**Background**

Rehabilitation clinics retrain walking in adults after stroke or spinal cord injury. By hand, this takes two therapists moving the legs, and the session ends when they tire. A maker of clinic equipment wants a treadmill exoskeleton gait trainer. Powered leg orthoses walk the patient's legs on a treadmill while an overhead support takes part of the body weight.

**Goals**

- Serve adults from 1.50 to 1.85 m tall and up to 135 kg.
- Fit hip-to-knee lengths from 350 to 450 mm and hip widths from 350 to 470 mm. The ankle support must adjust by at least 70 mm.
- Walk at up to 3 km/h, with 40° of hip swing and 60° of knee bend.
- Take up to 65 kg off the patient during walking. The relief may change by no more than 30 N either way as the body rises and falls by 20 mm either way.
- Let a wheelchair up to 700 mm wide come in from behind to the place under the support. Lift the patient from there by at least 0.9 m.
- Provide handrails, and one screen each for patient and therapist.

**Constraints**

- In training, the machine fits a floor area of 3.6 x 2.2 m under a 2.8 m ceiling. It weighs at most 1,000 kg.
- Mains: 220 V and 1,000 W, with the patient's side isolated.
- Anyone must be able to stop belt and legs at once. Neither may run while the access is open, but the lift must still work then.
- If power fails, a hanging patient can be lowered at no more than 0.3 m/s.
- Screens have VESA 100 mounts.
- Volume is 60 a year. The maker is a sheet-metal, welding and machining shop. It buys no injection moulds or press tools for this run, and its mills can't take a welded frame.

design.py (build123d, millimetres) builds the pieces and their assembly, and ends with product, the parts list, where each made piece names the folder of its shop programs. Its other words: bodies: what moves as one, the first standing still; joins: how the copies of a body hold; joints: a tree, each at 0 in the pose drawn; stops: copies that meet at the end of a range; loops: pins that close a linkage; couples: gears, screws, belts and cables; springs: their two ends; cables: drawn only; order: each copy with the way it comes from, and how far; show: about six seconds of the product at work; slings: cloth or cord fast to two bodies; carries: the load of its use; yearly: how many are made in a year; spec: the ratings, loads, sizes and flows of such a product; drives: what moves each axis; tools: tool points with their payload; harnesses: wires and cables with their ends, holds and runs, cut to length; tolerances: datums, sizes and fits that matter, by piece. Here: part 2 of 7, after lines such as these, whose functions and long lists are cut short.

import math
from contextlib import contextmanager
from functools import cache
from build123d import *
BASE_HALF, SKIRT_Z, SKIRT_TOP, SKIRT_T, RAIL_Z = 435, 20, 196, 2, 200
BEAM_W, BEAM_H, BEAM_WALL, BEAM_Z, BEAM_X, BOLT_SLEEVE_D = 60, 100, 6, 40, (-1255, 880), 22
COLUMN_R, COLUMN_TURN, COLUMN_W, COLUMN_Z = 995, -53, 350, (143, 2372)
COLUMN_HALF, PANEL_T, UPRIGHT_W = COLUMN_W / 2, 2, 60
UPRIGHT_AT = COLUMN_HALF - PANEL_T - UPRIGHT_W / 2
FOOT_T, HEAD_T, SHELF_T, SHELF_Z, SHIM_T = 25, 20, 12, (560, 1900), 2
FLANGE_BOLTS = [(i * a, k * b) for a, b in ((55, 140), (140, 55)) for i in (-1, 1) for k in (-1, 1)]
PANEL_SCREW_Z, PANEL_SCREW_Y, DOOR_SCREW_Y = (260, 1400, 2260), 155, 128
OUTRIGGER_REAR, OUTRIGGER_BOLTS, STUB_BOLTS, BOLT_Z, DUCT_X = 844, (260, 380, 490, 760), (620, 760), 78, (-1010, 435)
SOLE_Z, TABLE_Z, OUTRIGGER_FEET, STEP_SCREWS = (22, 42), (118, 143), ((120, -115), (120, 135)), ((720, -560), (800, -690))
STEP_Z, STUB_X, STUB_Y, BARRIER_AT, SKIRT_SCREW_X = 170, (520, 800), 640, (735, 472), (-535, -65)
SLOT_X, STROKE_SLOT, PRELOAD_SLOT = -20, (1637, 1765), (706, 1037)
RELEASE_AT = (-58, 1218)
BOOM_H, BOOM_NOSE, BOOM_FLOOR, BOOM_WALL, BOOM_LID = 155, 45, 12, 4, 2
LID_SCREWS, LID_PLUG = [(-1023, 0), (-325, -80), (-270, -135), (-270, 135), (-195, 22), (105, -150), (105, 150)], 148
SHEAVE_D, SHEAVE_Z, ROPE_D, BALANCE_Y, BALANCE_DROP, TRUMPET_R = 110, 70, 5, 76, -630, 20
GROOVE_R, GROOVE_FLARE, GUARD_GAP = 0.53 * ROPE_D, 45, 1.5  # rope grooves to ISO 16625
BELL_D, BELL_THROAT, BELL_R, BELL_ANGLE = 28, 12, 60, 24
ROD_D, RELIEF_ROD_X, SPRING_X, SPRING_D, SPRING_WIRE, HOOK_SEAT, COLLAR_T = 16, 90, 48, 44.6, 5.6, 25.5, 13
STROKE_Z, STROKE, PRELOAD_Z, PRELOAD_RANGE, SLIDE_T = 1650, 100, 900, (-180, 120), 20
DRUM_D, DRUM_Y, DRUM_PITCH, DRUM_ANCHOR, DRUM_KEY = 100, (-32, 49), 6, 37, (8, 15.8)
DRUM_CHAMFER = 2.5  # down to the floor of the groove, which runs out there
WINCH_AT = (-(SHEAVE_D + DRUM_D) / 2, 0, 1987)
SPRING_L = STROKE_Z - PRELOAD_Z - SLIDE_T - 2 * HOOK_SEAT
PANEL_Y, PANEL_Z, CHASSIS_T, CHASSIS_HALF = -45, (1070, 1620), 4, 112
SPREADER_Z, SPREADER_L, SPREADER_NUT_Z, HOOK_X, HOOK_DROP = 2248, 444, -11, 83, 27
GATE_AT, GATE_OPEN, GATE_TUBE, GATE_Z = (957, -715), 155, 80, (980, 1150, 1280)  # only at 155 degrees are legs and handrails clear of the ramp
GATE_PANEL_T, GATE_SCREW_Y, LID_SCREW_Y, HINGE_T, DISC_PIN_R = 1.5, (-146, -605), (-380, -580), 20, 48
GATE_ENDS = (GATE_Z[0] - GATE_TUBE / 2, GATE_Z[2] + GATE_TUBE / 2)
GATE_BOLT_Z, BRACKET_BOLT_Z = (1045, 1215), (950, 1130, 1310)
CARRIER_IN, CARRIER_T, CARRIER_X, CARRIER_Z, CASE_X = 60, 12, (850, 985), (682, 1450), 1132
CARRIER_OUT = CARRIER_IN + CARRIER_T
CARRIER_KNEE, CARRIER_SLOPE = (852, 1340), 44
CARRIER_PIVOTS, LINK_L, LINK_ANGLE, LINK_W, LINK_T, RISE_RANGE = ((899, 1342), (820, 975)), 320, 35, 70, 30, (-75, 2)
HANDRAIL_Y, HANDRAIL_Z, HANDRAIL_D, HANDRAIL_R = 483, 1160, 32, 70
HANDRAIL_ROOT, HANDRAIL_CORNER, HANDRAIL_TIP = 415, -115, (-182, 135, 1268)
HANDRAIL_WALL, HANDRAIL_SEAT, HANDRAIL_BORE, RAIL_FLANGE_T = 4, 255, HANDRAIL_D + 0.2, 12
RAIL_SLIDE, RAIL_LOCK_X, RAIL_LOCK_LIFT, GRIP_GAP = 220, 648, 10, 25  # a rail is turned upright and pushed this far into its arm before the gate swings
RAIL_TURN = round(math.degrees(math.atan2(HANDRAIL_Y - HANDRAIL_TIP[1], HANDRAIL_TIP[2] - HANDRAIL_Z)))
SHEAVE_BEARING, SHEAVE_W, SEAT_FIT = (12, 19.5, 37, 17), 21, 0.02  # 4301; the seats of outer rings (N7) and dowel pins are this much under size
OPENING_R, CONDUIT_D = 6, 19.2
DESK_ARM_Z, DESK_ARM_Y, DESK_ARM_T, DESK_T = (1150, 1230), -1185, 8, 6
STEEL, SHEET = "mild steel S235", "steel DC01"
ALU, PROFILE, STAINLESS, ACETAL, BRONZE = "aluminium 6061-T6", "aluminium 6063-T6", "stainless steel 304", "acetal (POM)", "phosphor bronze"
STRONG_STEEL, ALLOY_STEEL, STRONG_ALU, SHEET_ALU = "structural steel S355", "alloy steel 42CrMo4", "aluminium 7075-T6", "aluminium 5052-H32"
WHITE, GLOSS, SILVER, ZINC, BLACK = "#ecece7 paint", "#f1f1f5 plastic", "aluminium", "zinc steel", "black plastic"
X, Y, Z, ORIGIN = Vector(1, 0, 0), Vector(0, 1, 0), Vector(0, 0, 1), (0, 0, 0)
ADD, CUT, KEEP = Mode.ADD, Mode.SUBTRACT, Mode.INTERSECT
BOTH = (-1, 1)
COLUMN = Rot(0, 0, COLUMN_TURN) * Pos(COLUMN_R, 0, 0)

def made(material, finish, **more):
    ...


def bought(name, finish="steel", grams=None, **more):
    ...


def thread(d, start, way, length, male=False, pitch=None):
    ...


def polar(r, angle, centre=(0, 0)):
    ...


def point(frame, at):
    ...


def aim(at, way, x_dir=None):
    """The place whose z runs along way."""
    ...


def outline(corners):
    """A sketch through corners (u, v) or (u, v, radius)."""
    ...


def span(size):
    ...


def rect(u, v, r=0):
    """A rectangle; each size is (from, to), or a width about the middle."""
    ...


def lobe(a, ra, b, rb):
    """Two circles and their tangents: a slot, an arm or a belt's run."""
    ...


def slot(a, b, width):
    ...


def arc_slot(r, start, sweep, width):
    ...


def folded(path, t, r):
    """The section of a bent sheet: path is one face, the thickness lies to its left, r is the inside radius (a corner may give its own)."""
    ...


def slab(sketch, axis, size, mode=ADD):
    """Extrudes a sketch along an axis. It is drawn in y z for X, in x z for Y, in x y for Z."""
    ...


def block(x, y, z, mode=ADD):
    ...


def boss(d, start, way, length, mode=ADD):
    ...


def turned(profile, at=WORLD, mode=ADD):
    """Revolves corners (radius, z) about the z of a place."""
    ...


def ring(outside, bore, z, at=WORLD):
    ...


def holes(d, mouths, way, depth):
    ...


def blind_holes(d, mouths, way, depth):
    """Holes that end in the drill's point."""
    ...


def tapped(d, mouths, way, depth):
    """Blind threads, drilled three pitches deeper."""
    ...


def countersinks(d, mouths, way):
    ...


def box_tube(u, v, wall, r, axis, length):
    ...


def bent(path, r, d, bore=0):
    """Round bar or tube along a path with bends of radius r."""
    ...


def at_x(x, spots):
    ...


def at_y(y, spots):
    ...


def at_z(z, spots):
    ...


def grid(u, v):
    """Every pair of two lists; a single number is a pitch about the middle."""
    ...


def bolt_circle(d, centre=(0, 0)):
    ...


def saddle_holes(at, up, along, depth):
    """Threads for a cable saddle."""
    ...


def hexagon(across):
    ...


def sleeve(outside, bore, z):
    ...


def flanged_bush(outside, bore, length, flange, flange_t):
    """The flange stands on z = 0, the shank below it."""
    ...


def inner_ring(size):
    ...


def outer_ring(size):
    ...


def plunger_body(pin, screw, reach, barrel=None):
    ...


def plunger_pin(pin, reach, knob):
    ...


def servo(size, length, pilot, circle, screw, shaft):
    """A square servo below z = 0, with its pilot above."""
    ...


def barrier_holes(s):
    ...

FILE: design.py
@made(STEEL, WHITE)
def make_stub_flange():
    with BuildPart() as p:
        block((STUB_X[0] + 15, STUB_X[1] - 15), (BASE_HALF, BASE_HALF + 20), (SOLE_Z[1], TABLE_Z[1]))
        holes(12, at_y(BASE_HALF, grid(STUB_BOLTS, [BOLT_Z])), Y, 20)
    return p.part


def stub_plan(inset):
    (front, rear), far = STUB_X, STUB_Y - inset
    return [(rear - inset, BASE_HALF), (rear - inset, far, 50 - inset), (front + inset, far, 50 - inset), (front + inset, BASE_HALF)]


@made(STEEL, WHITE)
def make_stub_sole():
    with BuildPart() as p:
        slab(outline(stub_plan(3)), Z, SOLE_Z)
        holes(12, [(sum(STUB_X) / 2, STUB_Y - 50, SOLE_Z[0])], Z, 20)
    return p.part


@made(SHEET, WHITE)
def make_stub_skirt():
    with BuildPart() as p:
        slab(folded([c[:2] for c in stub_plan(0)], 3, 47), Z, (SKIRT_Z, STEP_Z - 3))
    return p.part


@made(SHEET, WHITE)
def make_stub_top():
    with BuildPart() as p:
        slab(outline(stub_plan(0)), Z, (STEP_Z - 3, STEP_Z))
        barrier_holes(1)
    return p.part


def barrier_box():
    with BuildPart() as p:
        slab(rect(95, 66, 14), Z, (0, 42))
        fillet(p.faces().sort_by(Axis.Z)[-1].edges(), 3)
        holes(3.4, at_z(0, grid(70, [0])), Z, 42)
        holes(6.5, at_z(42, grid(70, [0])), -Z, 15)
        slab(slot((-12, 35), (12, 35), 6), Y, (32, 34), CUT)
    return p.part


@bought("retro-reflective safety light barrier 24 V", "#d9dad5 plastic", 160)
def make_light_barrier():
    return barrier_box()


@bought("reflector in a housing", "#d9dad5 plastic", 110)
def make_barrier_reflector():
    return barrier_box()


@made(STEEL, ZINC)
def make_step_spacer():
    return sleeve(16, 8, (0, STEP_Z - 3 - TABLE_Z[1]))


# ---------------------------------------------------------------- Column frame

UPRIGHT_Z = (COLUMN_Z[0] + FOOT_T, COLUMN_Z[1] - HEAD_T)
UPRIGHT_GAP = 2 * UPRIGHT_AT - UPRIGHT_W
GUIDE_RODS, ROPE_WAY, LOAD_PIN_WAY = grid(2 * RELIEF_ROD_X, [0]), (SHEAVE_D / 2, 0), (0, -42)
KEEPER_SCREWS, STROKE_SENSOR_AT, SENSOR_SCREWS = grid([WINCH_AT[0] + 84], 52), (52, -26), grid(32, [0])
STOOL_SCREWS, SUPPORT_SCREWS, NUT_SCREWS, WINCH_SCREWS = grid(50, 50), bolt_circle(44), grid(38, [0]), grid((WINCH_AT[0] - 38, WINCH_AT[0] + 38), (-98, -48))
CHASSIS_SCREWS = grid([-135], (PANEL_Z[0] + 40, PANEL_Z[1] - 40))
BLOCK_SCREW_PITCH, BLOCK_WALL = 30, 8


def upright(sx, sy):
    outer = COLUMN_HALF - PANEL_T
    with BuildPart() as p:
        box_tube((sx * outer, sx * UPRIGHT_GAP / 2), (sy * outer, sy * UPRIGHT_GAP / 2), 6, 10, Z, UPRIGHT_Z)
        holes(5, at_x(sx * outer, grid([sy * PANEL_SCREW_Y, sy * DOOR_SCREW_Y], PANEL_SCREW_Z)), -X * sx, 6)
        if sy > 0:
            holes(BOLT_SLEEVE_D + 0.2, at_y(outer, grid([sx * UPRIGHT_AT], BRACKET_BOLT_Z)), -Y, 6)
        else:
            holes(5, at_x(sx * UPRIGHT_GAP / 2, CHASSIS_SCREWS), X * sx, 6)
        if sy < 0 < sx:
            holes(8, at_x(outer, grid([-PANEL_SCREW_Y], DESK_ARM_Z)), -X, 6)
    return p.part


@made(STEEL, WHITE)
def make_front_inner_upright():
    return upright(-1, -1)


@made(STEEL, WHITE)
def make_front_outer_upright():
    return upright(1, -1)


@made(STEEL, WHITE)
def make_rear_inner_upright():
    return upright(-1, 1)


@made(STEEL, WHITE)
def make_rear_outer_upright():
    return upright(1, 1)


@made(STEEL, WHITE)
def make_column_foot():
    with BuildPart() as p:
        slab(rect(COLUMN_W - 5, COLUMN_W - 5, 10), Z, (COLUMN_Z[0], UPRIGHT_Z[0]))
        holes(18, at_z(COLUMN_Z[0], FLANGE_BOLTS), Z, FOOT_T)
        holes(110, [(0, 0, COLUMN_Z[0])], Z, FOOT_T)
    return p.part


@made(STEEL, WHITE)
def make_column_head():
    with BuildPart() as p:
        slab(rect(COLUMN_W - 5, COLUMN_W - 5, 10), Z, (UPRIGHT_Z[1], COLUMN_Z[1]))
        holes(16, at_z(UPRIGHT_Z[1], FLANGE_BOLTS), Z, HEAD_T)
        holes(30, at_z(UPRIGHT_Z[1], [ROPE_WAY, LOAD_PIN_WAY]), Z, HEAD_T)
    return p.part


def shelf(z):
    slab(rect(COLUMN_W - 20, UPRIGHT_GAP, 3), Z, (z, z + SHELF_T))
    holes(8.5, at_z(z, GUIDE_RODS), Z, SHELF_T)


@made(STEEL, WHITE)
def make_lower_shelf():
    z = SHELF_Z[0]
    with BuildPart() as p:
        shelf(z)
        holes(36.3, [(0, 0, z)], Z, SHELF_T)
        holes(6, at_z(z, STOOL_SCREWS), Z, SHELF_T)
        holes(4, at_z(z, SUPPORT_SCREWS), Z, SHELF_T)
    return p.part


@made(STEEL, WHITE)
def make_upper_shelf():
    z = SHELF_Z[1]
    with BuildPart() as p:
        shelf(z)
        holes(30, at_z(z, [ROPE_WAY]), Z, SHELF_T)
        slab(slot((-SHEAVE_D / 2, -20), (-SHEAVE_D / 2, 20), 24), Z, (z, z + SHELF_T), CUT)
        holes(9, at_z(z, WINCH_SCREWS), Z, SHELF_T)
        holes(5.5, at_z(z, KEEPER_SCREWS), Z, SHELF_T)
        holes(4, [(STROKE_SENSOR_AT[0] + x, STROKE_SENSOR_AT[1], z) for x, _ in SENSOR_SCREWS], Z, SHELF_T)
    return p.part


# ---------------------------------------------------------------- Column panels

RELEASE_RIM = [(50, 104, 22), (-20, 80, 40), (-56, -100, 20), (50, -84, 22)]
RELEASE_CUP = [(33, 70, 12), (-8, 56, 24), (-35, -76, 10), (33, -66, 12)]
RELEASE_SCREWS = [(41, 55), (-39, -50)]
RELEASE = "recessed release handle with return spring, for a Bowden cable"
GATE_CABLE_AT, SWITCH_CABLE_AT, RESET_AT, DOOR_SADDLE = (10, 790), (-70, 1225), (30, 1250), (50, 700)
DESK_CABLE_AT, CORD_SOCKETS = (-75, 1035), [(55, 1190), (85, 1190)]


def column_panel(s):
    half, leg = COLUMN_HALF, UPRIGHT_AT - 1
    slab(folded([(s * half, s * leg), (s * half, s * half), (-s * half, s * half), (-s * half, s * leg)], PANEL_T, 8), Z, (COLUMN_Z[0] + 2, COLUMN_Z[1] - 2))
    holes(6.5, at_x(-half, grid([s * PANEL_SCREW_Y], PANEL_SCREW_Z)), X, COLUMN_W)


def scale_ticks():
    """Ends (x, z) of the ticks beside the two pointers' slots."""
    preload = [(z, 30 if k % 5 == 0 else 18) for k, z in enumerate(range(PRELOAD_Z + PRELOAD_RANGE[0], PRELOAD_Z + PRELOAD_RANGE[1] + 1, 20))]
    stroke = [(STROKE_Z + k * STROKE / 4, 30 if k == 2 else 18) for k in range(5)]
    return [((SLOT_X - 12 - length, z), (SLOT_X - 12, z)) for z, length in preload + stroke]


@made(SHEET, WHITE)
def make_front_panel():
    skin = (-COLUMN_HALF, PANEL_T - COLUMN_HALF)
    with BuildPart() as p:
        column_panel(-1)
        for low, high in (STROKE_SLOT, PRELOAD_SLOT):
            slab(slot((SLOT_X, low + 6), (SLOT_X, high - 6), 11), Y, skin, CUT)
        for (x0, z), (x1, _) in scale_ticks():
            block((x0, x1), (skin[0], skin[0] + 0.3), (z - 0.15, z + 0.15), CUT)
        slab(Pos(*RELEASE_AT) * outline(RELEASE_CUP), Y, skin, CUT)
        holes(4.5, [(RELEASE_AT[0] + x, skin[0], RELEASE_AT[1] + z) for x, z in RELEASE_SCREWS], Y, PANEL_T)
        holes(12.3, at_y(skin[0], CORD_SOCKETS), Y, PANEL_T)
        holes(9, at_x(COLUMN_HALF, grid([-PANEL_SCREW_Y], DESK_ARM_Z)), -X, PANEL_T)
    return p.part


@made(SHEET, WHITE)
def make_rear_panel():
    with BuildPart() as p:
        column_panel(1)
        holes(14, at_y(COLUMN_HALF, grid(2 * UPRIGHT_AT, BRACKET_BOLT_Z)), -Y, PANEL_T)
        holes(32, at_y(COLUMN_HALF, [SWITCH_CABLE_AT]), -Y, PANEL_T)
        for z in (*range(300, 400, 20), *range(2150, 2250, 20)):  # vents
            slab(slot((-70, z), (70, z), 6), Y, (COLUMN_HALF - PANEL_T, COLUMN_HALF), CUT)
    return p.part


def column_door():
    slab(rect(2 * UPRIGHT_AT - 4, (COLUMN_Z[0] + 2, COLUMN_Z[1] - 2), 2), X, PANEL_T)
    holes(6.5, at_x(-PANEL_T / 2, grid(2 * DOOR_SCREW_Y, PANEL_SCREW_Z)), X, PANEL_T)


@made(SHEET, WHITE)
def make_inner_door():
    with BuildPart() as p:
        column_door()
    return p.part


@made(SHEET, WHITE)
def make_outer_door():
    with BuildPart() as p:
        column_door()
        holes(32, at_x(-PANEL_T / 2, [DESK_CABLE_AT, GATE_CABLE_AT]), X, PANEL_T)
        holes(12.3, at_x(-PANEL_T / 2, [RESET_AT]), X, PANEL_T)
        saddle_holes((PANEL_T / 2, *DOOR_SADDLE), X, Z, PANEL_T)
    return p.part


def grommet(bore, half):
    with BuildPart() as p:
        turned([(bore / 2, -half), (19, -3), (19, -1), (16, -1), (16, 1), (19, 1), (19, 3), (bore / 2, half)])
    return p.part


@bought("grommet for a 32 mm hole", "black rubber", 3, material="rubber")
def make_grommet():
    return grommet(26, 3)


@bought("split gland for corrugated conduit, for a 32 mm hole", "black rubber", 7, material="rubber")
def make_conduit_gland():
    return grommet(CONDUIT_D, 7)


@bought("panel socket M8 4-pole with leads, M12x1 body and nut", "nickel", 9, threads=[thread(12, ORIGIN, -Z, 10, True, 1)])
def make_cord_socket():
    with BuildPart() as p:
        slab(hexagon(14), Z, (0, 4))
        boss(12, ORIGIN, -Z, 10)
    return p.part


@bought("reset push button 24 V with leads, one make contact, M12x1 body and nut", "#2a62b8 plastic", 9, threads=[thread(12, ORIGIN, -Z, 16, True, 1)])
def make_reset_button():
    with BuildPart() as p:
        turned([(0, -16), (6, -16), (6, 0), (9, 0), (8, 3), (5.5, 3), (5.5, 5, 1), (0, 5)])
    return p.part


@bought("panel nut M12x1", "nickel", 2, threads=[thread(12, ORIGIN, Z, 3, pitch=1)])
def make_socket_nut():
    with BuildPart() as p:
        slab(hexagon(16), Z, (0, 3))
        holes(12, [ORIGIN], Z, 3)
    return p.part


@bought(RELEASE, BLACK, 130, material="ABS", threads=[thread(4, m, -Y, 6.5) for m in at_y(0, RELEASE_SCREWS)])
def make_release_bezel():
    with BuildPart() as p:
        slab(outline(RELEASE_RIM), Y, (-8, 0))
        fillet(p.faces().sort_by(Axis.Y)[0].edges(), 4)
        slab(outline([(0.98 * x, 0.99 * z, r) for x, z, r in RELEASE_CUP]), Y, (0, 24))
        slab(outline([(0.9 * x, 0.95 * z, r) for x, z, r in RELEASE_CUP]), Y, (-8, 21), CUT)
        block((-18, 26), (2, 21), (-64, -56))
        holes(5.1, [(-10, 8, -56)], -Z, 7)
        holes(4, at_y(0, RELEASE_SCREWS), -Y, 6.5)
    return p.part


@bought(RELEASE, "chrome", 50)
def make_release_lever():
    with BuildPart() as p:
        slab(outline([(-16, -56), (26, -56), (26, 48, 4), (13, 48, 4), (11, -32, 14), (-16, -48)]), Y, (4, 12))
        boss(5, (-10, 8, -56), -Z, 7)
    return p.part


# ---------------------------------------------------------------- Boom; its underside is z = 0

BOOM_REACH = math.hypot(COLUMN_R - COLUMN_HALF, COLUMN_HALF)
NOSE_START = 90 + math.degrees(math.asin(COLUMN_HALF / BOOM_REACH) - math.asin(BOOM_NOSE / BOOM_REACH))
BOOM_INSIDE = BOOM_H - BOOM_FLOOR - BOOM_LID
BOOM_SHEAVES, REEL_R = [(0, 0), (SHEAVE_D / 2 - COLUMN_R, 0)], 52
REEL_AT = (BALANCE_DROP + REEL_R, BALANCE_Y)
THROAT_Z = COLUMN_Z[1] + BOOM_FLOOR + 14
BOOM_SCREWS = [(x + dx, y, 0) for x, y in (*BOOM_SHEAVES, REEL_AT) for dx in span(BLOCK_SCREW_PITCH)]


def boom_plan(z):
    half, (x, y) = COLUMN_HALF, polar(BOOM_NOSE, NOSE_START, (-COLUMN_R, 0))
    slab(outline([(x, -y), (-half, -half, 10), (half, -half, 10), (half, half, 10), (-half, half, 10), (x, y)]), Z, z)
    boss(2 * BOOM_NOSE, (-COLUMN_R, 0, z[0]), Z, z[1] - z[0])


@made(STEEL, WHITE)
def make_boom_floor():
    with BuildPart() as p:
        boom_plan((0, BOOM_FLOOR))
        holes(18, at_z(0, FLANGE_BOLTS), Z, BOOM_FLOOR)
        holes(30, at_z(0, [ROPE_WAY, LOAD_PIN_WAY]), Z, BOOM_FLOOR)
        holes(BELL_D, [(-COLUMN_R, 0, 0)], Z, BOOM_FLOOR)
        holes(20, [(BALANCE_DROP, BALANCE_Y, 0)], Z, BOOM_FLOOR)
        holes(9, BOOM_SCREWS, Z, BOOM_FLOOR)
        countersinks(18, BOOM_SCREWS, Z)
    return p.part


@made(STEEL, WHITE)
def make_boom_side():
    half = COLUMN_HALF
    with BuildPart() as p:
        slab(folded([polar(BOOM_NOSE, -NOSE_START, (-COLUMN_R, 0)), (-half, -half), (half, -half), (half, -0.2)], BOOM_WALL, 6), Z, BOOM_INSIDE)
    return p.part


@made(STEEL, WHITE)
def make_boom_nose():
    with BuildPart() as p:
        revolve(Rot(0, 0, NOSE_START) * (Plane.XZ * rect((BOOM_NOSE - BOOM_WALL, BOOM_NOSE), BOOM_INSIDE)), Axis.Z, 360 - 2 * NOSE_START)
    return p.part


@made(BRONZE, "bronze")
def make_rope_guide():
    """A bell mouth: the rope runs free through 3 degrees of sway, and up to 24 it bends no tighter than on the sheaves."""
    seat, throat, low = BELL_D / 2 + 0.035, BELL_THROAT / 2, -BOOM_FLOOR
    mouth = throat + (0.5 - low) * math.tan(math.radians(BELL_ANGLE))
    with BuildPart() as p:
        turned([(throat, 14), (throat, 0.5, BELL_R), (mouth, low, 1), (seat - 0.5, low), (seat, low + 1), (seat, 0), (16, 0), (16, 15), (throat + 1, 15)])
    return p.part


@made(ACETAL, "white plastic")
def make_rope_trumpet():
    """Leads the trim cord out of the boom at any angle that the gate gives it."""
    mouth = 5 - TRUMPET_R
    with BuildPart() as p:
        turned([(5.5, BOOM_FLOOR), (5.5, mouth, TRUMPET_R), (26, mouth), (26, 0), (10.045, 0), (10.045, BOOM_FLOOR - 1), (9.5, BOOM_FLOOR)])
    return p.part


@bought("spring balancer reel, set from 10 to 40 N, with 2.5 m of 4 mm polyester cord", "grey plastic", 650, threads=[thread(8, m, Z, 12) for m in at_z(0, grid(BLOCK_SCREW_PITCH, [0]))])
def make_trim_reel():
    """Trims the balance of the legs, whose weight the gas springs in the carrier bear."""
    with BuildPart() as p:
        slab(outline([(-60, 0), (60, 0), (60, 125, 58), (-60, 125, 58)]), Y, 36)
        holes(8, at_z(0, grid(BLOCK_SCREW_PITCH, [0])), Z, 12)
        holes(7, [X * -REEL_R], Z, 30)
    return p.part

@made(STEEL, WHITE)
def make_lid_pillar():
    with BuildPart() as p:
        boss(16, ORIGIN, Z, BOOM_INSIDE)
        tapped(5, [(0, 0, BOOM_INSIDE)], -Z, 12)
    return p.part


@made(SHEET, WHITE)
def make_boom_lid():
    with BuildPart() as p:
        boom_plan((BOOM_H - BOOM_LID, BOOM_H))
        holes(5.5, at_z(BOOM_H, LID_SCREWS), -Z, BOOM_LID)
        holes(26, at_z(BOOM_H, grid(2 * LID_PLUG, 2 * LID_PLUG)), -Z, BOOM_LID)
    return p.part


@bought("blanking plug 26 mm", "black rubber", 4, material="rubber")
def make_lid_plug():
    with BuildPart() as p:
        turned([(0, -6), (12.5, -6), (13.6, -BOOM_LID), (13, -BOOM_LID), (13, 0), (16, 0), (15, 1.5), (0, 1.5)])
    return p.part


# ---------------------------------------------------------------- Sheaves, winch and relief unit

WINCH = "servo motor 48 V 400 W 1.27 Nm with absolute encoder, brake with hand release, rear shaft end and flange, geared limit switch, and bevel-helical gearbox 80:1, 89 Nm at the output"
DESCENT_BRAKE = "centrifugal brake, 64 mm drum, 12 mm keyed bore, engages at 3200 rpm, 1 Nm at 3700 rpm"
WINCH_ROTOR, WINCH_FLANGE_Z, BRAKE_W, BRAKE_H, BRAKE_BOLT_CIRCLE = (-20, -73), 250, 72, 28, 80
RELIEF_MOTOR = "servo motor 60 mm 48 V 400 W 1.27 Nm with absolute encoder and brake"
RELIEF_SCREW = "ball screw 16x4 with flanged nut, machined end"
SCREW_SUPPORT = "fixed screw support FK12, angular contact bearing pair"
DOUBLE_ROW = "double-row ball bearing 4301 2RS, 12x37x17, C0 7.8 kN"  # the heaviest patient puts 2.7 kN on the relief sheave, and 5.4 in a stumble
SHEAVE_RIM, SHEAVE_GROOVE, DRUM_GROOVE = SHEAVE_Z - BLOCK_WALL - GUARD_GAP, (SHEAVE_D - ROPE_D) / 2 + GROOVE_R, (DRUM_D - ROPE_D) / 2 + GROOVE_R
FLAG_SCREW, DRUM_SET_SCREWS, KEEPER_T = 24, grid([0], (26, 38)), 4


@made(STEEL, ZINC)
def make_sheave_block():
    """A slice of tube: fork and rope guard in one."""
    with BuildPart() as p:
        box_tube(40, (0, 2 * SHEAVE_Z), BLOCK_WALL, 10, X, 50)
        holes(12, [(0, -20, SHEAVE_Z)], Y, 40)
        holes(5, [(0, 20, SHEAVE_Z + FLAG_SCREW)], -Y, BLOCK_WALL)
        holes(8, at_z(0, grid(BLOCK_SCREW_PITCH, [0])), Z, BLOCK_WALL)
    return p.part


@made("steel C45", ZINC)
def make_sheave():
    seat, shoulder, flank = (SHEAVE_BEARING[2] - SEAT_FIT) / 2, -SHEAVE_BEARING[3] / 2, math.radians(GROOVE_FLARE / 2)
    apex = SHEAVE_GROOVE - GROOVE_R / math.sin(flank)
    mouth, half = (SHEAVE_RIM - apex) * math.tan(flank), SHEAVE_W / 2
    with BuildPart() as p:
        turned([(seat, half - 0.5), (seat + 0.5, half), (SHEAVE_RIM, half), (SHEAVE_RIM, mouth), (apex, 0, GROOVE_R), (SHEAVE_RIM, -mouth), (SHEAVE_RIM, -half), (16, -half), (16, shoulder), (seat, shoulder)])
    return p.part


@bought(DOUBLE_ROW, grams=28)
def make_sheave_bearing_inner():
    return inner_ring(SHEAVE_BEARING)


@bought(DOUBLE_ROW, grams=64)
def make_sheave_bearing_outer():
    return outer_ring(SHEAVE_BEARING)


@made(STAINLESS, "stainless steel")
def make_sheave_spacer():
    return sleeve(17, 12.2, (SHEAVE_BEARING[3] / 2, 19.8 - BLOCK_WALL))


def sheave_pin():
    turned([(0, -24), (5.5, -24), (5.98, -23.5), (5.98, -21.25), (4.5, -21.25), (4.5, -20.1), (5.98, -20.1), (5.98, 20), (8, 20), (8, 23), (0, 23)])


@made(ALLOY_STEEL, "blackened steel")
def make_sheave_pin():
    """A stumble bends the relief sheave's pin with 190 MPa."""
    with BuildPart() as p:
        sheave_pin()
    return p.part


@bought("load pin 12 x 40, 5 kN, with amplifier 5 V, keeper flag and M8 socket", "stainless steel", 130)
def make_load_pin():
    """The head sheave's pin measures the rope's pull: the relief is regulated on it, and the winch stops on overload or a slack rope."""
    with BuildPart() as p:
        sheave_pin()
        slab(lobe((0, 0), 12, (FLAG_SCREW, 0), 7), Z, (20, 23))
        slab(rect(20, 20, 4), Z, (23, 52))
        holes(5.5, [(FLAG_SCREW, 0, 20)], Z, 3)
    return p.part


def flat_sensor(height):
    with BuildPart() as p:
        slab(rect(44, 20, 3), Z, (0, height))
        holes(4.5, at_z(0, SENSOR_SCREWS), Z, height)
    return p.part


@bought("optical distance sensor 50 to 300 mm, 5 V, analogue output", BLACK, 30)
def make_stroke_sensor():
    return flat_sensor(16)


@bought("DIN6799 9")
def make_sheave_clip():
    with BuildPart() as p:
        ring(18.5, 9, (0, 1.1))
        block((0, 10), 7.6, (0, 1.1), CUT)
    return p.part


@bought(WINCH, "dark grey paint", 5600, threads=[thread(8, (x - WINCH_AT[0], y, -75), Z, 16) for x, y in WINCH_SCREWS] + [thread(4, m, -Z, 10) for m in at_z(WINCH_FLANGE_Z, bolt_circle(BRAKE_BOLT_CIRCLE, WINCH_ROTOR))])
def make_winch_motor():
    with BuildPart() as p:
        slab(rect(100, (-75, 60), 6), Y, (-110, -36))
        slab(rect((-50, 10), (-103, -43), 6), Z, (60, 215))
        boss(52, (*WINCH_ROTOR, 215), Z, 25)
        slab(Pos(*WINCH_ROTOR) * rect(BRAKE_W, BRAKE_W, 8), Z, (WINCH_FLANGE_Z - 10, WINCH_FLANGE_Z))
        holes(4, at_z(WINCH_FLANGE_Z, bolt_circle(BRAKE_BOLT_CIRCLE, WINCH_ROTOR)), -Z, 10)
        holes(14.1, [(*WINCH_ROTOR, -20)], Z, WINCH_FLANGE_Z + 20)
        holes(25.2, [(0, -36, 0)], -Y, 60)
        holes(8, [(x - WINCH_AT[0], y, -75) for x, y in WINCH_SCREWS], Z, 16)
    return p.part


@bought(WINCH, grams=700, threads=[thread(8, Y * DRUM_Y[1], -Y, 20)])
def make_winch_shaft():
    with BuildPart() as p:
        boss(25, (0, -96, 0), Y, 96 + DRUM_Y[1])
        boss(32, Y * DRUM_Y[0], -Y, 3.5)
        block((10, 15.5), 50, 8)  # parallel key 8 x 7
        holes(8, [Y * DRUM_Y[1]], -Y, 20)
    return p.part


@bought(WINCH, grams=350)
def make_winch_rotor():
    with BuildPart() as p:
        boss(14, Z * -20, Z, WINCH_FLANGE_Z + 20)
        boss(12, Z * WINCH_FLANGE_Z, Z, 22)
        block((3.5, 7.5), 4, (WINCH_FLANGE_Z + 3, WINCH_FLANGE_Z + 21))  # parallel key 4 x 4
    return p.part


@bought(DESCENT_BRAKE, "blackened steel", 500)
def make_descent_brake_drum():
    """Lets a patient down at 0.21 to 0.24 m/s, with no current, while the release handle lifts the holding brake. The heaviest takes 0.85 N m; under power the motor stays below 3000 rpm."""
    with BuildPart() as p:
        slab(rect(BRAKE_W, BRAKE_W, 8), Z, (0, BRAKE_H))
        holes(64, [ORIGIN], Z, BRAKE_H - 4)
        holes(4.5, at_z(0, bolt_circle(BRAKE_BOLT_CIRCLE)), Z, BRAKE_H)
    return p.part


@bought(DESCENT_BRAKE, grams=300)
def make_descent_brake_hub():
    """With its shoes and their springs."""
    with BuildPart() as p:
        ring(20, 12, (0.1, BRAKE_H - 4.1))
        ring(62, 20, (2, BRAKE_H - 6))
        block((0, 7.8), 4, (0, BRAKE_H), CUT)
    return p.part


def drum_barrel():
    r, (low, high) = (DRUM_D - 1) / 2, DRUM_Y
    with BuildPart() as p:
        turned([(12.52, high), (r, high), (r, low + DRUM_CHAMFER), (r - DRUM_CHAMFER, low), (13, low), (12.52, low + 0.5)])
        block((0, DRUM_KEY[1]), DRUM_KEY[0], DRUM_Y, CUT)
        blind_holes(5.5, [(0, r, DRUM_ANCHOR)], -Y, 31)
        holes(6, at_z(high, DRUM_SET_SCREWS), -Z, high - DRUM_ANCHOR)
    return p.part


@made("steel C45", ZINC)
def make_winch_drum():
    """Two set screws clamp the rope's end in the radial hole; three turns always stay on. The left-hand groove leads it over the top and down through the shelf's slot."""
    with BuildSketch(Plane.XZ) as section:
        with Locations((DRUM_GROOVE, 0)):
            Circle(GROOVE_R)
    turn = sweep(section.sketch, Helix(DRUM_PITCH, DRUM_PITCH, DRUM_GROOVE, lefthand=True), is_frenet=True)
    with BuildPart() as p:
        add(drum_barrel())
        for z in range(DRUM_ANCHOR, DRUM_Y[0] - DRUM_PITCH, -DRUM_PITCH):
            add(Pos(0, 0, z - DRUM_PITCH) * Rot(0, 0, 90) * turn, mode=CUT)
    return p.part


@made(STEEL, ZINC)
def make_rope_keeper():
    """Arches over the drum, so that a slack rope stays in its groove."""
    (x, _, z), half, foot = WINCH_AT, (DRUM_D + ROPE_D) / 2 + GUARD_GAP, SHELF_Z[1] + SHELF_T
    path = [(x - half, z - 25), (x - half, z + half, half - 2), (x + half, z + half, half - 2), (x + half, foot), (x + half + 38, foot)]
    with BuildPart() as p:
        slab(folded(path, KEEPER_T, KEEPER_T), Y, (DRUM_Y[0] - 1, DRUM_ANCHOR + ROPE_D))
        holes(5, at_z(foot, KEEPER_SCREWS), Z, KEEPER_T)
    return p.part


@made("steel C45", "chrome")
def make_guide_rod():
    low, high = SHELF_Z[0] + SHELF_T, SHELF_Z[1] - SHIM_T
    with BuildPart() as p:
        boss(ROD_D, (0, 0, low), Z, high - low)
        tapped(8, [(0, 0, low)], Z, 16)
        tapped(8, [(0, 0, high)], -Z, 16)
    return p.part


@bought("laminated shim 8.4 x 20 x 4, peeled to the gap that the weldment leaves", "stainless steel", 4)
def make_rod_shim():
    return sleeve(20, 8.4, (-SHIM_T, 0))


@bought("slit steel clamp collar 16 x 34 x 13, holds 5 kN", grams=65)
def make_stop_collar():
    return sleeve(34, ROD_D, (0, COLLAR_T))


@made(BRONZE, "bronze")
def make_slide_bush():
    return flanged_bush(22.07, ROD_D + 0.15, SLIDE_T, 28, 12)


def slide_plate(eye_side):
    slab(rect(2 * RELIEF_ROD_X + 42, 64, 10), Z, SLIDE_T)
    holes(22, at_z(-SLIDE_T / 2, grid(2 * RELIEF_ROD_X, [0])), Z, SLIDE_T)
    holes(8, at_z(eye_side * SLIDE_T / 2, grid(2 * SPRING_X, [0])), -Z * eye_side, SLIDE_T)
    blind_holes(6.1, [(SLOT_X, -32, 0)], Y, 14)


@made(ALU, SILVER)
def make_stroke_plate():
    with BuildPart() as p:
        slide_plate(-1)
        holes(9, at_z(-SLIDE_T / 2, grid(BLOCK_SCREW_PITCH, [0])), Z, SLIDE_T)
    return p.part


@made(ALU, SILVER)
def make_preload_plate():
    with BuildPart() as p:
        slide_plate(1)
        holes(28.4, [(0, 0, -SLIDE_T / 2)], Z, SLIDE_T)
        holes(5, at_z(-SLIDE_T / 2, NUT_SCREWS), Z, SLIDE_T)
    return p.part


@made(ALU, "#c0281e paint")
def make_pointer():
    with BuildPart() as p:
        boss(6, (0, -18, 0), -Y, COLUMN_HALF - 18)
    return p.part


def eye_bolt(d, shank):
    with BuildPart() as p:
        turned([(0, -shank), (d / 2, -shank), (d / 2, 0), (1.25 * d, 0), (1.25 * d, 0.4 * d), (0.7 * d, 0.8 * d), (0, 0.8 * d)])
        with Locations(aim((0, 0, 2.3 * d), X, -Z)):
            Torus(1.75 * d, d / 2)
    return p.part


@bought("eye bolt DIN 580 M8", ZINC, 60, threads=[thread(8, ORIGIN, -Z, 13, True)])
def make_spring_eye():
    return eye_bolt(8, 13)


@made("spring steel", "blackened steel")
def make_relief_spring():
    """2.2 N/mm: at full preload and mid stroke the pair takes 77 kg off the patient."""
    return sleeve(SPRING_D, SPRING_D - 2 * SPRING_WIRE, (0, SPRING_L))


@bought("bearing locknut M12x1 with locking screw", "blackened steel", 20, threads=[thread(12, ORIGIN, Z, 14, pitch=1)])
def make_screw_locknut():
    with BuildPart() as p:
        boss(18, ORIGIN, Z, 6)
        slab(rect(19, 19, 3), Z, (6, 14))
        holes(12, [ORIGIN], Z, 14)
    return p.part


@bought(RELIEF_SCREW, grams=800, threads=[thread(12, Z * SHELF_Z[0], -Z, 16, True, 1)])
def make_relief_screw():
    top = SHELF_Z[0] + SHELF_T + 15
    with BuildPart() as p:
        boss(12, (0, 0, SHELF_Z[0] - 45), Z, 100)
        boss(16, (0, 0, top), Z, PRELOAD_Z + PRELOAD_RANGE[1] + 30 - top)
    return p.part


@bought(RELIEF_SCREW, grams=190)
def make_relief_nut():
    with BuildPart() as p:
        ring(28, 16.1, (-32, 0))
        ring(48, 16.1, (0, 10))
        holes(5.5, at_z(0, NUT_SCREWS), Z, 10)
    return p.part


@bought(SCREW_SUPPORT, "blackened steel", 220)
def make_screw_support():
    with BuildPart() as p:
        ring(36, 20, (-SHELF_T, 0))
        ring(54, 20, (0, 15))
        holes(4.5, at_z(0, SUPPORT_SCREWS), Z, 15)
    return p.part


@bought(SCREW_SUPPORT, grams=40)
def make_screw_support_ring():
    return sleeve(20, 12, (-SHELF_T, 15))


@bought("bellows coupling 12 to 14 mm, hubs for set screws", SILVER, 70, threads=[thread(6, m, Y, 8) for m in at_y(-15, grid([0], 24))])
def make_coupling():
    with BuildPart() as p:
        ring(30, 14, (-20, 0))
        ring(30, 12, (0, 20))
        holes(6, at_y(-15, grid([0], 24)), Y, 15)
    return p.part


@made(STEEL, ZINC)
def make_motor_stool():
    with BuildPart() as p:
        box_tube(100, (-80, 0), 6, 10, Y, 65)
        holes(36, [ORIGIN], -Z, 6)
        holes(6.6, at_z(0, STOOL_SCREWS), -Z, 6)
        holes(50, [(0, 0, -80)], Z, 6)  # pilot of a 60 mm servo
        holes(5.5, at_z(-80, bolt_circle(70)), Z, 6)
    return p.part


@bought(RELIEF_MOTOR, "black paint", 1750, threads=[thread(5, m, -Z, 14) for m in at_z(0, bolt_circle(70))])
def make_relief_motor():
    with BuildPart() as p:
        servo(60, 150, 50, 70, 5, 14)
    return p.part


@bought(RELIEF_MOTOR, grams=110)
def make_relief_rotor():
    with BuildPart() as p:
        boss(14, (0, 0, -60), Z, 90)
    return p.part


# ---------------------------------------------------------------- Spreader


@made(ALU, "black paint")
def make_spreader_bar():
    with BuildPart() as p:
        slab(rect(40, 50, 4), Y, SPREADER_L)
        holes(10.5, [(0, 0, 25)], -Z, 50)
        holes(26, [(0, 0, -25)], Z, 25 + SPREADER_NUT_Z)
        for s in BOTH:
            tapped(8, at_y(s * SPREADER_L / 2, grid([0], 26)), -Y * s, 22)
    return p.part


@made(STAINLESS, "stainless steel")
def make_spreader_yoke():
    half = [(22, 27, 8), (HOOK_X + 15, -HOOK_DROP + 8, 12), (HOOK_X + 15, -HOOK_DROP - 15, 12), (HOOK_X - 16, -HOOK_DROP - 15, 10), (HOOK_X - 30, -HOOK_DROP, 10)]
    with BuildPart() as p:
        slab(outline(half + [(-x, z, r) for x, z, r in half[::-1]]), Y, 6)
        for s in BOTH:
            slab(outline([(s * 17, 21, 3), (s * 17, -19, 3), (s * 36, -19, 3)]), Y, 6, CUT)
            slab(outline([(s * 30, 12, 3), (s * 45, -19, 3), (s * 72, -15, 3)]), Y, 6, CUT)
        holes(16.5, at_y(-3, grid(2 * HOOK_X, [-HOOK_DROP])), Y, 6)
        holes(8.5, at_y(-3, grid([0], 26)), Y, 6)
    return p.part


def wire_loop(small, large, length, d):
    """A pear-shaped ring in y z; the middle of its small end's wire is the origin."""
    path = (Plane.YZ * lobe((0, -small), small, (0, large - length), large)).wire()
    with BuildSketch(Plane(path @ 0, z_dir=path % 0), mode=Mode.PRIVATE) as section:
        Circle(d / 2)
    sweep(section.sketch, path)


@bought("screw-gate carabiner 100 mm, 22 kN", "#4a5260 paint", 75, material="aluminium 7075-T6")
def make_snap_hook():
    with BuildPart() as p:
        wire_loop(11, 25, 92, 9)
        boss(14, (0, -14, -18), Vector(0, -14, -54.2), 26)
    return p.part


@bought("eye bolt like DIN 580, M10 with a 50 mm shank", "stainless steel", 125, threads=[thread(10, ORIGIN, -Z, 50, True)])
def make_spreader_eye():
    return eye_bolt(10, 50)


@bought("pear quick link 8 mm", "stainless steel", 70)
def make_rope_link():
    with BuildPart() as p:
        wire_loop(10.5, 17, 50, 8)
    return p.part


# ---------------------------------------------------------------- Gate hinge and latch

HINGE_AT = tuple(point(COLUMN.inverse(), (*GATE_AT, 0)))[:2]
HINGE_SHIM_T, HINGE_PLAY = 2, 0.5
LUG_Z = (GATE_ENDS[0] - 2 * HINGE_T - 3 - HINGE_SHIM_T, GATE_ENDS[1] + HINGE_T + 3 + HINGE_SHIM_T + HINGE_PLAY)
LATCH = "index plunger M20x1.5, 12 mm hardened taper pin with a pilot nose, long stroke, spring-loaded"
HOLD_OPEN, HOLD_OPEN_LIFT = "index plunger M20x1.5, 12 mm hardened pin, spring-loaded, with a rest position", 16
RISE_LOCK, LOCK_REACH = "index plunger M20x1.5 x 40, 12 mm hardened pin, spring-loaded, with a rest position", 40
LATCH_AT, LATCH_TAB_Z, LATCH_TAB_W, LATCH_ARM_Z, LATCH_LIFT, LATCH_TAPER = (870, -420), 1272, 80, (1255, 1267), 24, (12, 10, 14)  # the taper's ends and length
LATCH_BARREL, SWITCH_DROP = 30, 8  # the pin's nose stands 7 out under the arm, 1 from the switch
LATCH_SEAT, HINGE_PIN_D = tuple(point(COLUMN.inverse(), (*LATCH_AT, 0)))[:2], 24.95
GATE_FRONT = GATE_AT[0] - GATE_TUBE / 2 - GATE_PANEL_T
GATE_Y = (GATE_AT[1] + GATE_TUBE / 2, -CARRIER_OUT - 12)
GATE_BOLT_X, LID_Z = (934, 966), GATE_ENDS[1] - 27
GATE_PANEL_SCREWS = grid(GATE_SCREW_Y, (GATE_Z[0], GATE_Z[2]))
RAIL_BOLTS, GATE_SADDLE = grid(68, 40), (-560, 1030)
RAIL_LOCK, RAIL_TAIL = "index plunger M20x1.5 x 22, 12 mm hardened pin, spring-loaded", GATE_FRONT - RAIL_FLANGE_T - RAIL_SLIDE


@made(STEEL, WHITE)
def make_hinge_bracket():
    with BuildPart() as p:
        slab(rect(COLUMN_W - 20, (LUG_Z[0] - 10, LUG_Z[1] + HINGE_T + 10), 8), Y, (COLUMN_HALF, COLUMN_HALF + 12))
        holes(44, at_y(COLUMN_HALF, [SWITCH_CABLE_AT]), Y, 12)
        holes(13, at_y(COLUMN_HALF, grid(2 * UPRIGHT_AT, BRACKET_BOLT_Z)), Y, 12)
    return p.part


def hinge_lug(d, angle):
    """Both lugs are reamed in line for the pin after welding."""
    back = COLUMN_HALF + 12
    with BuildPart() as p:
        slab(outline([(-15, back), (155, back), polar(60, -15, HINGE_AT), polar(56, 145, HINGE_AT)]), Z, (0, HINGE_T))
        boss(140, (*HINGE_AT, 0), Z, HINGE_T)
        holes(25, [(*HINGE_AT, 0)], Z, HINGE_T)
        holes(d, [(*polar(DISC_PIN_R, angle - COLUMN_TURN, HINGE_AT), 0)], Z, HINGE_T)
    return p.part


@made(STEEL, WHITE)
def make_lower_lug():
    return hinge_lug(12 - SEAT_FIT, 180)


@made(STEEL, WHITE)
def make_upper_lug():
    return hinge_lug(20, 0)


@made(STEEL, WHITE)
def make_hinge_disc():
    """The hole takes the plunger that holds the gate open; the slot runs over the stop pin."""
    with BuildPart() as p:
        boss(136, ORIGIN, Z, HINGE_T)
        holes(32, [ORIGIN], Z, HINGE_T)
        holes(12.2, at_z(0, [polar(DISC_PIN_R, GATE_OPEN)]), Z, HINGE_T)
        slab(arc_slot(DISC_PIN_R, 181.5, GATE_OPEN - 3, 15), Z, (0, HINGE_T), CUT)
    return p.part


@made(BRONZE, "bronze")
def make_hinge_bush():
    return flanged_bush(32.08, 25.08, HINGE_T, 44, 3)  # the press fit closes the bore to 25.02


@bought("shim rings DIN 988 25 x 35, stacked from 0 to 4 to the gap that the weldments leave", grams=7)
def make_hinge_shim():
    """The fork is 4.5 wider than the gate. The lower stack sets the latch's height, the upper one the play."""
    return sleeve(35, 25.1, (0, HINGE_SHIM_T))


@made("steel C45", "chrome")
def make_hinge_pin():
    low, high = LUG_Z[0], LUG_Z[1] + HINGE_T
    with BuildPart() as p:
        boss(HINGE_PIN_D, (0, 0, low), Z, high - low)
        chamfer(p.edges().filter_by(GeomType.CIRCLE), 0.4)
        tapped(8, [(0, 0, low)], Z, 20)
        tapped(8, [(0, 0, high)], -Z, 20)
    return p.part


@made(STAINLESS, "stainless steel")
def make_end_washer():
    return sleeve(34, 8.5, (0, 3))


@made(STEEL, WHITE)
def make_latch_arm():
    """Holds the latch's bush 308 from the hinge."""
    (x, y), back = LATCH_SEAT, COLUMN_HALF + 12
    with BuildPart() as p:
        slab(outline([(x - 26, back), (x + 100, back), (x + 26, y + 26, 20), (x - 26, y + 26, 20)]), Z, LATCH_ARM_Z)
        holes(20 - SEAT_FIT, [(x, y, LATCH_ARM_Z[0])], Z, 12)
        holes(4, [(x + dx, y, LATCH_ARM_Z[0]) for dx, _ in SENSOR_SCREWS], Z, 12)
    return p.part


@bought("hardened taper bush with collar, 20 n6 x 12, for a 12 mm taper pin", "blackened steel", 25)
def make_latch_bush():
    """Its mouth is the origin."""
    mouth, tip, length = LATCH_TAPER
    with BuildPart() as p:
        turned([(tip / 2, -15), (9.5, -15), (10.01, -14), (10.01, -3), (12, -3), (12, 0), (mouth / 2, 0), (tip / 2, -length)])
    return p.part


@bought("inductive safety switch 24 V, two outputs, flat housing, 8 mm sensing face, on within 1.6 mm, off beyond 3 mm", "#f2b51d plastic", 40)
def make_gate_switch():
    """Sees the latch pin's nose when it is home. With the pin out, the nearest steel before its face is 8 away."""
    return flat_sensor(16)


@bought("spacer 8 x 4.3 x 8, nylon", "white plastic", 0.3, material="PA6")
def make_switch_spacer():
    return sleeve(8, 4.3, (-SWITCH_DROP, 0))


@made(STEEL, WHITE)
def make_latch_tab():
    (x, y), root = LATCH_AT, GATE_AT[0] - GATE_TUBE / 2
    with BuildPart() as p:
        slab(outline([(root, y - LATCH_TAB_W / 2), (root, y + LATCH_TAB_W / 2), (x - 24, y + 22, 16), (x - 24, y - 22, 16)]), Z, (LATCH_TAB_Z, LATCH_TAB_Z + HINGE_T))
        holes(20, [(x, y, LATCH_TAB_Z)], Z, HINGE_T)
    return p.part


@bought(RISE_LOCK, "blackened steel", 90, threads=[thread(20, ORIGIN, -Z, LOCK_REACH, True, 1.5)])
def make_rise_lock_body():
    return plunger_body(12, 20, LOCK_REACH)


@bought(RISE_LOCK, BLACK, 80, material="steel")
def make_rise_lock_pin():
    return plunger_pin(12, LOCK_REACH + 16, 36)


@bought("hardened dowel pin ISO 8734 12 m6 x 40", grams=35)
def make_gate_stop():
    with BuildPart() as p:
        boss(12.018, ORIGIN, Z, 40)
    return p.part


@bought(LATCH, "blackened steel", 70, threads=[thread(20, ORIGIN, -Z, HINGE_T, True, 1.5)])
def make_latch_body():
    return plunger_body(12, 20, HINGE_T, LATCH_BARREL)


@bought(LATCH, BLACK, 70, material="steel")
def make_latch_pin():
    """Its spring seats the taper in the bush, which leaves the shut gate no play."""
    (mouth, tip, length), end, lift = LATCH_TAPER, -HINGE_T - LATCH_LIFT, LATCH_BARREL - LATCH_TAPER[0]
    seat = LATCH_ARM_Z[1] + 3 - LATCH_TAB_Z - HINGE_T
    with BuildPart() as p:
        add(Pos(0, 0, lift) * plunger_pin(mouth, lift - end, 36))
        turned([(tip / 2 - 0.5, end), (mouth, end), (mouth, seat), (mouth / 2, seat), (tip / 2, seat - length)], mode=CUT)
    return p.part


@bought(HOLD_OPEN, "blackened steel", 70, threads=[thread(20, ORIGIN, -Z, HINGE_T, True, 1.5)])
def make_hold_open_body():
    return plunger_body(12, 20, HINGE_T)


@bought(HOLD_OPEN, BLACK, 70, material="steel")
def make_hold_open_pin():
    """Drawn out, in its rest position."""
    with BuildPart() as p:
        add(Pos(0, 0, HOLD_OPEN_LIFT) * plunger_pin(12, HINGE_T + HOLD_OPEN_LIFT + 2, 36))
    return p.part


# ---------------------------------------------------------------- Gate arm and handrails


@made(STEEL, WHITE)
def make_gate_post():
    with BuildPart() as p:
        box_tube(GATE_TUBE, GATE_TUBE, 5, 8, Z, GATE_ENDS)
    return p.part


@made(STEEL, WHITE)
def make_gate_tube():
    with BuildPart() as p:
        box_tube(GATE_TUBE, GATE_TUBE, 5, 8, Y, GATE_Y)
        holes(5, at_x(-GATE_TUBE / 2, grid(GATE_SCREW_Y, [0])), X, GATE_TUBE)
        holes(5, at_z(GATE_TUBE / 2, grid([0], LID_SCREW_Y)), -Z, 5)
    return p.part


def rail_tube(ends, y):
    with BuildPart() as p:
        box_tube(GATE_TUBE, GATE_TUBE, 5, 8, Y, ends)
        holes(16.2, [(-GATE_TUBE / 2, y + dy, dz) for dy, dz in RAIL_BOLTS], X, GATE_TUBE)
    return p.part


@made(STEEL, WHITE)
def make_rail_boss():
    """Leads a handrail bolt's pull into both walls of the tube."""
    with BuildPart() as p:
        boss(16, X * -GATE_TUBE / 2, X, GATE_TUBE)
        tapped(8, [X * -GATE_TUBE / 2], X, 21)
    return p.part


@made(STEEL, WHITE)
def make_gate_middle_tube():
    return rail_tube(GATE_Y, -HANDRAIL_Y)


@made(STEEL, WHITE)
def make_far_tube():
    return rail_tube((-GATE_Y[1], HANDRAIL_Y + 50), HANDRAIL_Y)


@made(STEEL, WHITE)
def make_far_tube_cap():
    with BuildPart() as p:
        slab(rect(GATE_TUBE, GATE_TUBE, 8), Y, (0, 3))
    return p.part


def gate_flange(z):
    with BuildPart() as p:
        slab(rect((GATE_FRONT, 2 * GATE_AT[0] - GATE_FRONT), z, 3), Y, 12)
        holes(11, at_y(-6, grid(GATE_BOLT_X, GATE_BOLT_Z)), Y, 12)
    return p.part


@made(STEEL, WHITE)
def make_gate_flange():
    return gate_flange((GATE_ENDS[0] - 6, GATE_ENDS[1] + 6))


@made(STEEL, WHITE)
def make_far_flange():
    return gate_flange((GATE_BOLT_Z[0] - 18, GATE_BOLT_Z[1] + 18))


def gate_panel():
    slab(rect((GATE_Y[0], GATE_Y[1] - 1), (GATE_ENDS[0], LID_Z - 1.5), 2), X, GATE_PANEL_T)
    holes(5.5, at_x(-1, GATE_PANEL_SCREWS), X, 2)


@made(SHEET, "#f1f1f5 paint")
def make_gate_front():
    with BuildPart() as p:
        gate_panel()
        holes(9, [(-1, dy - HANDRAIL_Y, GATE_Z[1] + dz) for dy, dz in RAIL_BOLTS], X, 2)
        slab(Pos(LATCH_AT[1], 0) * rect(LATCH_TAB_W + 14, (LATCH_TAB_Z - 7, GATE_ENDS[1]), 3), X, GATE_PANEL_T, CUT)
    return p.part


@made(SHEET, "#f1f1f5 paint")
def make_gate_back():
    with BuildPart() as p:
        gate_panel()
        saddle_holes((GATE_PANEL_T / 2, *GATE_SADDLE), X, Z, GATE_PANEL_T)
    return p.part


@made(SHEET, "#f1f1f5 paint")
def make_gate_lid():
    half, top = GATE_TUBE / 2 + GATE_PANEL_T + 0.2, GATE_ENDS[1] + GATE_PANEL_T
    with BuildPart() as p:
        slab(folded([(half, LID_Z), (half, top), (-half, top), (-half, LID_Z)], GATE_PANEL_T, 2), Y, (GATE_AT[1] + 70, GATE_Y[1] - 1))
        holes(5.5, at_z(top, grid([0], LID_SCREW_Y)), -Z, 2)
    return p.part


@made(STEEL, WHITE)
def make_handrail_arm():
    with BuildPart() as p:
        box_tube(40, 60, 3, 5, X, (HANDRAIL_ROOT + HANDRAIL_SEAT, GATE_FRONT - RAIL_FLANGE_T))
    return p.part


@made(STEEL, WHITE)
def make_handrail_flange():
    with BuildPart() as p:
        slab(rect(92, 72, 6), X, (GATE_FRONT - RAIL_FLANGE_T, GATE_FRONT))
        holes(9, at_x(GATE_FRONT, RAIL_BOLTS), -X, RAIL_FLANGE_T)
    return p.part


@made(STEEL, WHITE)
def make_handrail_socket():
    """The rail turns and slides in it; an index plunger comes up from below."""
    with BuildPart() as p:
        slab(rect(40, 60, 5), X, (HANDRAIL_ROOT, HANDRAIL_ROOT + HANDRAIL_SEAT))
        holes(HANDRAIL_BORE, [(HANDRAIL_ROOT, 0, HANDRAIL_Z - GATE_Z[1])], X, HANDRAIL_SEAT)
        holes(20, [(RAIL_LOCK_X, 0, -30)], Z, 30)
    return p.part


@bought(RAIL_LOCK, "blackened steel", 70, threads=[thread(20, ORIGIN, -Z, 22, True, 1.5)])
def make_rail_lock_body():
    return plunger_body(12, 20, 22)


@bought(RAIL_LOCK, BLACK, 70, material="steel")
def make_rail_lock_pin():
    """Half the heaviest patient's weight on the rail's tip shears it with 150 MPa."""
    return plunger_pin(12, 22 + RAIL_LOCK_LIFT, 36)


def handrail_path(start):
    """Drawn flat; each side is turned about x to lift the tip."""
    x, y, z = HANDRAIL_TIP
    return [(start, 0, 0), (HANDRAIL_CORNER, 0, 0), (x, math.hypot(HANDRAIL_Y - y, z - HANDRAIL_Z), 0)]


@made(STRONG_STEEL, "black paint")
def make_handrail():
    """Its index holes: turned in as the left or the right rail, upright, and upright and pushed back."""
    with BuildPart() as p:
        bent(handrail_path(RAIL_TAIL), HANDRAIL_R, HANDRAIL_D, HANDRAIL_D - 2 * HANDRAIL_WALL)
        for x, angle in (*grid([RAIL_LOCK_X], (-RAIL_TURN, 0, RAIL_TURN)), (RAIL_LOCK_X - RAIL_SLIDE, 0)):
            holes(12.2, [X * x], Vector(0, *polar(-1, angle)), HANDRAIL_D)
    return p.part


@bought("foam grip sleeve 32 x 2 with a closed end", "black foam", 45, material="foam")
def make_handrail_grip():
    path = handrail_path(HANDRAIL_ROOT - RAIL_SLIDE - GRIP_GAP)  # behind it the black tube is bare, to enter its socket
    with BuildPart() as p:
        bent(path, HANDRAIL_R, HANDRAIL_D + 4, HANDRAIL_D)
        turned([(0, 0), (HANDRAIL_D / 2 + 2, 0), (HANDRAIL_D / 2 + 2, 4, 3), (0, 4)], aim(path[2], Vector(path[2]) - Vector(path[1])))
    return p.part


STOP_BUTTON = "emergency stop palm button 85 mm, two break contacts"
SADDLE_SCREWS = grid([0], 52)


@made("PA12", BLACK)
def make_button_saddle():
    with BuildPart() as p:
        slab(rect(85, 85, 8), Z, (21, 44))
        slab(rect(44, 66, 8), Z, (1, 21))
        holes(HANDRAIL_D + 3.4, [(-22, 0, 0)], X, 44)
        holes(5.5, at_z(0, SADDLE_SCREWS), Z, 44)
    return p.part

@made("PA12", BLACK)
def make_saddle_cap():
    with BuildPart() as p:
        slab(rect(44, 66, 8), Z, (-11, -1))
        slab(outline([(-21, -1), (-21, -24, 16), (21, -24, 16), (21, -1)]), X, 44)
        holes(HANDRAIL_D + 3.4, [(-22, 0, 0)], X, 44)
        holes(5.5, at_z(0, SADDLE_SCREWS), -Z, 11)
    return p.part


@bought(STOP_BUTTON, "#f2b51d plastic", 240, material="PC", threads=[thread(5, m, Z, 10) for m in at_z(0, SADDLE_SCREWS)])
def make_stop_box():
    with BuildPart() as p:
        slab(rect(85, 85, 8), Z, (0, 24))
        fillet(p.faces().sort_by(Axis.Z)[-1].edges(), 3)
        boss(72, (0, 0, 24), Z, 12)
        holes(22.2, [(0, 0, 36)], -Z, 24)
        holes(5, at_z(0, SADDLE_SCREWS), Z, 10)
    return p.part


@bought(STOP_BUTTON, "#c8202a plastic", 70, material="PC")
def make_stop_mushroom():
    with BuildPart() as p:
        turned([(0, 17), (11, 17), (11, 41), (45, 41), (45, 78, 36), (0, 78)])
    return p.part


# ---------------------------------------------------------------- Carrier and parallelogram

LINK_TAIL, FACE_T, LOCK_R, PLUG_SCREW = 50, 10, 85, (887, 957)
LOCK_AT, LOCK_SLEEVE_D, LOCK_FLANGE, LOCK_BOLT_CIRCLE = polar(LOCK_R, -LINK_ANGLE, CARRIER_PIVOTS[1]), 30, (58, 8), 44
RISE_SENSOR_Z, SENSOR_PORT = 146, (-26, 722)
FRONT_PIVOTS = [polar(LINK_L, 180 - LINK_ANGLE, at) for at in CARRIER_PIVOTS]
RISE_STOPS = [polar(LINK_T / 2 + 10.05, side * 90 - LINK_ANGLE - end, polar(LINK_TAIL, -LINK_ANGLE - end, CARRIER_PIVOTS[1])) for side, end in zip((1, -1), RISE_RANGE)]
DEPTH_STOPS, DEPTH_SET = {-65: 80, -55: 58, -45: 80, -35: 58}, -55  # where the rise ends, and where on the link's tail the pin bears
DEPTH_PIN_D, DEPTH_PIN_L, DEPTH_HOLE_D = 16, 138, 16.2
DEPTH_HOLES = {end: polar((LINK_T + DEPTH_PIN_D) / 2 + 0.05, 90 - LINK_ANGLE - end, polar(r, -LINK_ANGLE - end, CARRIER_PIVOTS[1])) for end, r in DEPTH_STOPS.items()}
CARRIER_FACES = {  # place of each plate between the carrier's sides, its length and its screws
    "Carrier face": (Pos(CARRIER_KNEE[0] + 2, 0, 1052), 280, (17, 135)),
    "Carrier slope": (Pos(CARRIER_KNEE[0] + 2, 0, CARRIER_KNEE[1]) * Rot(0, 90 - CARRIER_SLOPE, 0), 150, (25, 135)),
    "Carrier apron": (Pos(872, 0, CARRIER_Z[0] + 2), 212, (18, 70, 190)),
    "Carrier back": (Pos(CARRIER_X[1] - FACE_T, 0, CARRIER_Z[0]), CARRIER_Z[1] - CARRIER_Z[0], (30, 200, 712, 752)),
}
FACE_SCREWS = [tuple(point(at, (FACE_T / 2, 0, z)))[::2] for at, _, heights in CARRIER_FACES.values() for z in heights]
CASE_SCREWS = grid([CARRIER_X[1] - FACE_T / 2], 50)
CASE_PORTS, CASE_SIDE_SCREWS, CASE_SADDLES = [(1075, 900), (1075, 1075), (1075, 1250)], grid([-52], (760, 1065, 1370)), grid((1075, 1107), [725])
GAS_OUT, GAS_STROKE, GAS_LUG, EYE_H = 370, 150, 115, 12
GAS_SPRING = f"gas spring 10/28, 540 N, progression 1.2, stroke {GAS_STROKE}, {GAS_OUT} between its bushed 10 mm eyes, low friction, damped both ways"
GAS_ENDS = [(958, 1268), polar(GAS_LUG, -LINK_ANGLE, CARRIER_PIVOTS[1])]
GAS_L, GAS_BLOCK_SCREWS = math.dist(*GAS_ENDS), grid(20, [GAS_ENDS[0][1]])


def carrier_side():
    (front, back), (low, high) = CARRIER_X, CARRIER_Z
    with BuildPart() as p:
        slab(outline([(868, low, 6), (back, low), (back, high), (962, high, 8), (front, CARRIER_KNEE[1] + 2, 30), (front, 1052, 16), (772, 1022, 42), (772, 922, 42), (868, 900, 12)]), Y, CARRIER_T)
        holes(16, at_y(-6, CARRIER_PIVOTS), Y, CARRIER_T)
        holes(8.5, at_y(-6, RISE_STOPS), Y, CARRIER_T)
        holes(5.5, at_y(-6, FACE_SCREWS), Y, CARRIER_T)
        holes(10, at_y(-6, grid(GATE_BOLT_X, GATE_BOLT_Z)), Y, CARRIER_T)
    return p.part


@made(ALU, "#dfe0dd paint")
def make_carrier_side():
    """A screw closes its inspection hole."""
    with BuildPart() as p:
        add(carrier_side())
        holes(6, at_y(-6, [PLUG_SCREW]), Y, CARRIER_T)
        blind_holes(DEPTH_HOLE_D, at_y(6, DEPTH_HOLES.values()), -Y, 6.2)
    return p.part


@made(ALU, "#dfe0dd paint")
def make_carrier_lock_side():
    with BuildPart() as p:
        add(carrier_side())
        holes(LOCK_SLEEVE_D, at_y(-6, [LOCK_AT]), Y, CARRIER_T)
        holes(6, at_y(-6, bolt_circle(LOCK_BOLT_CIRCLE, LOCK_AT)), Y, CARRIER_T)
        holes(DEPTH_HOLE_D, at_y(-6, DEPTH_HOLES.values()), Y, CARRIER_T)
    return p.part


@bought(f"expanding pin {DEPTH_PIN_D} x {DEPTH_PIN_L}, hardened, with a knob that locks it in its bore", "stainless steel", 260)
def make_depth_pin():
    """Lies in both sides of the carrier, over the lower link's tail. A patient let down on it gives 6.9 kN there, and 250 MPa."""
    with BuildPart() as p:
        turned([(0, -DEPTH_PIN_L), (DEPTH_PIN_D / 2 - 0.5, -DEPTH_PIN_L), (DEPTH_PIN_D / 2, 0.5 - DEPTH_PIN_L), (DEPTH_PIN_D / 2, 0), (10, 0), (10, 16), (16, 20), (16, 32, 4), (0, 32)])
    return p.part
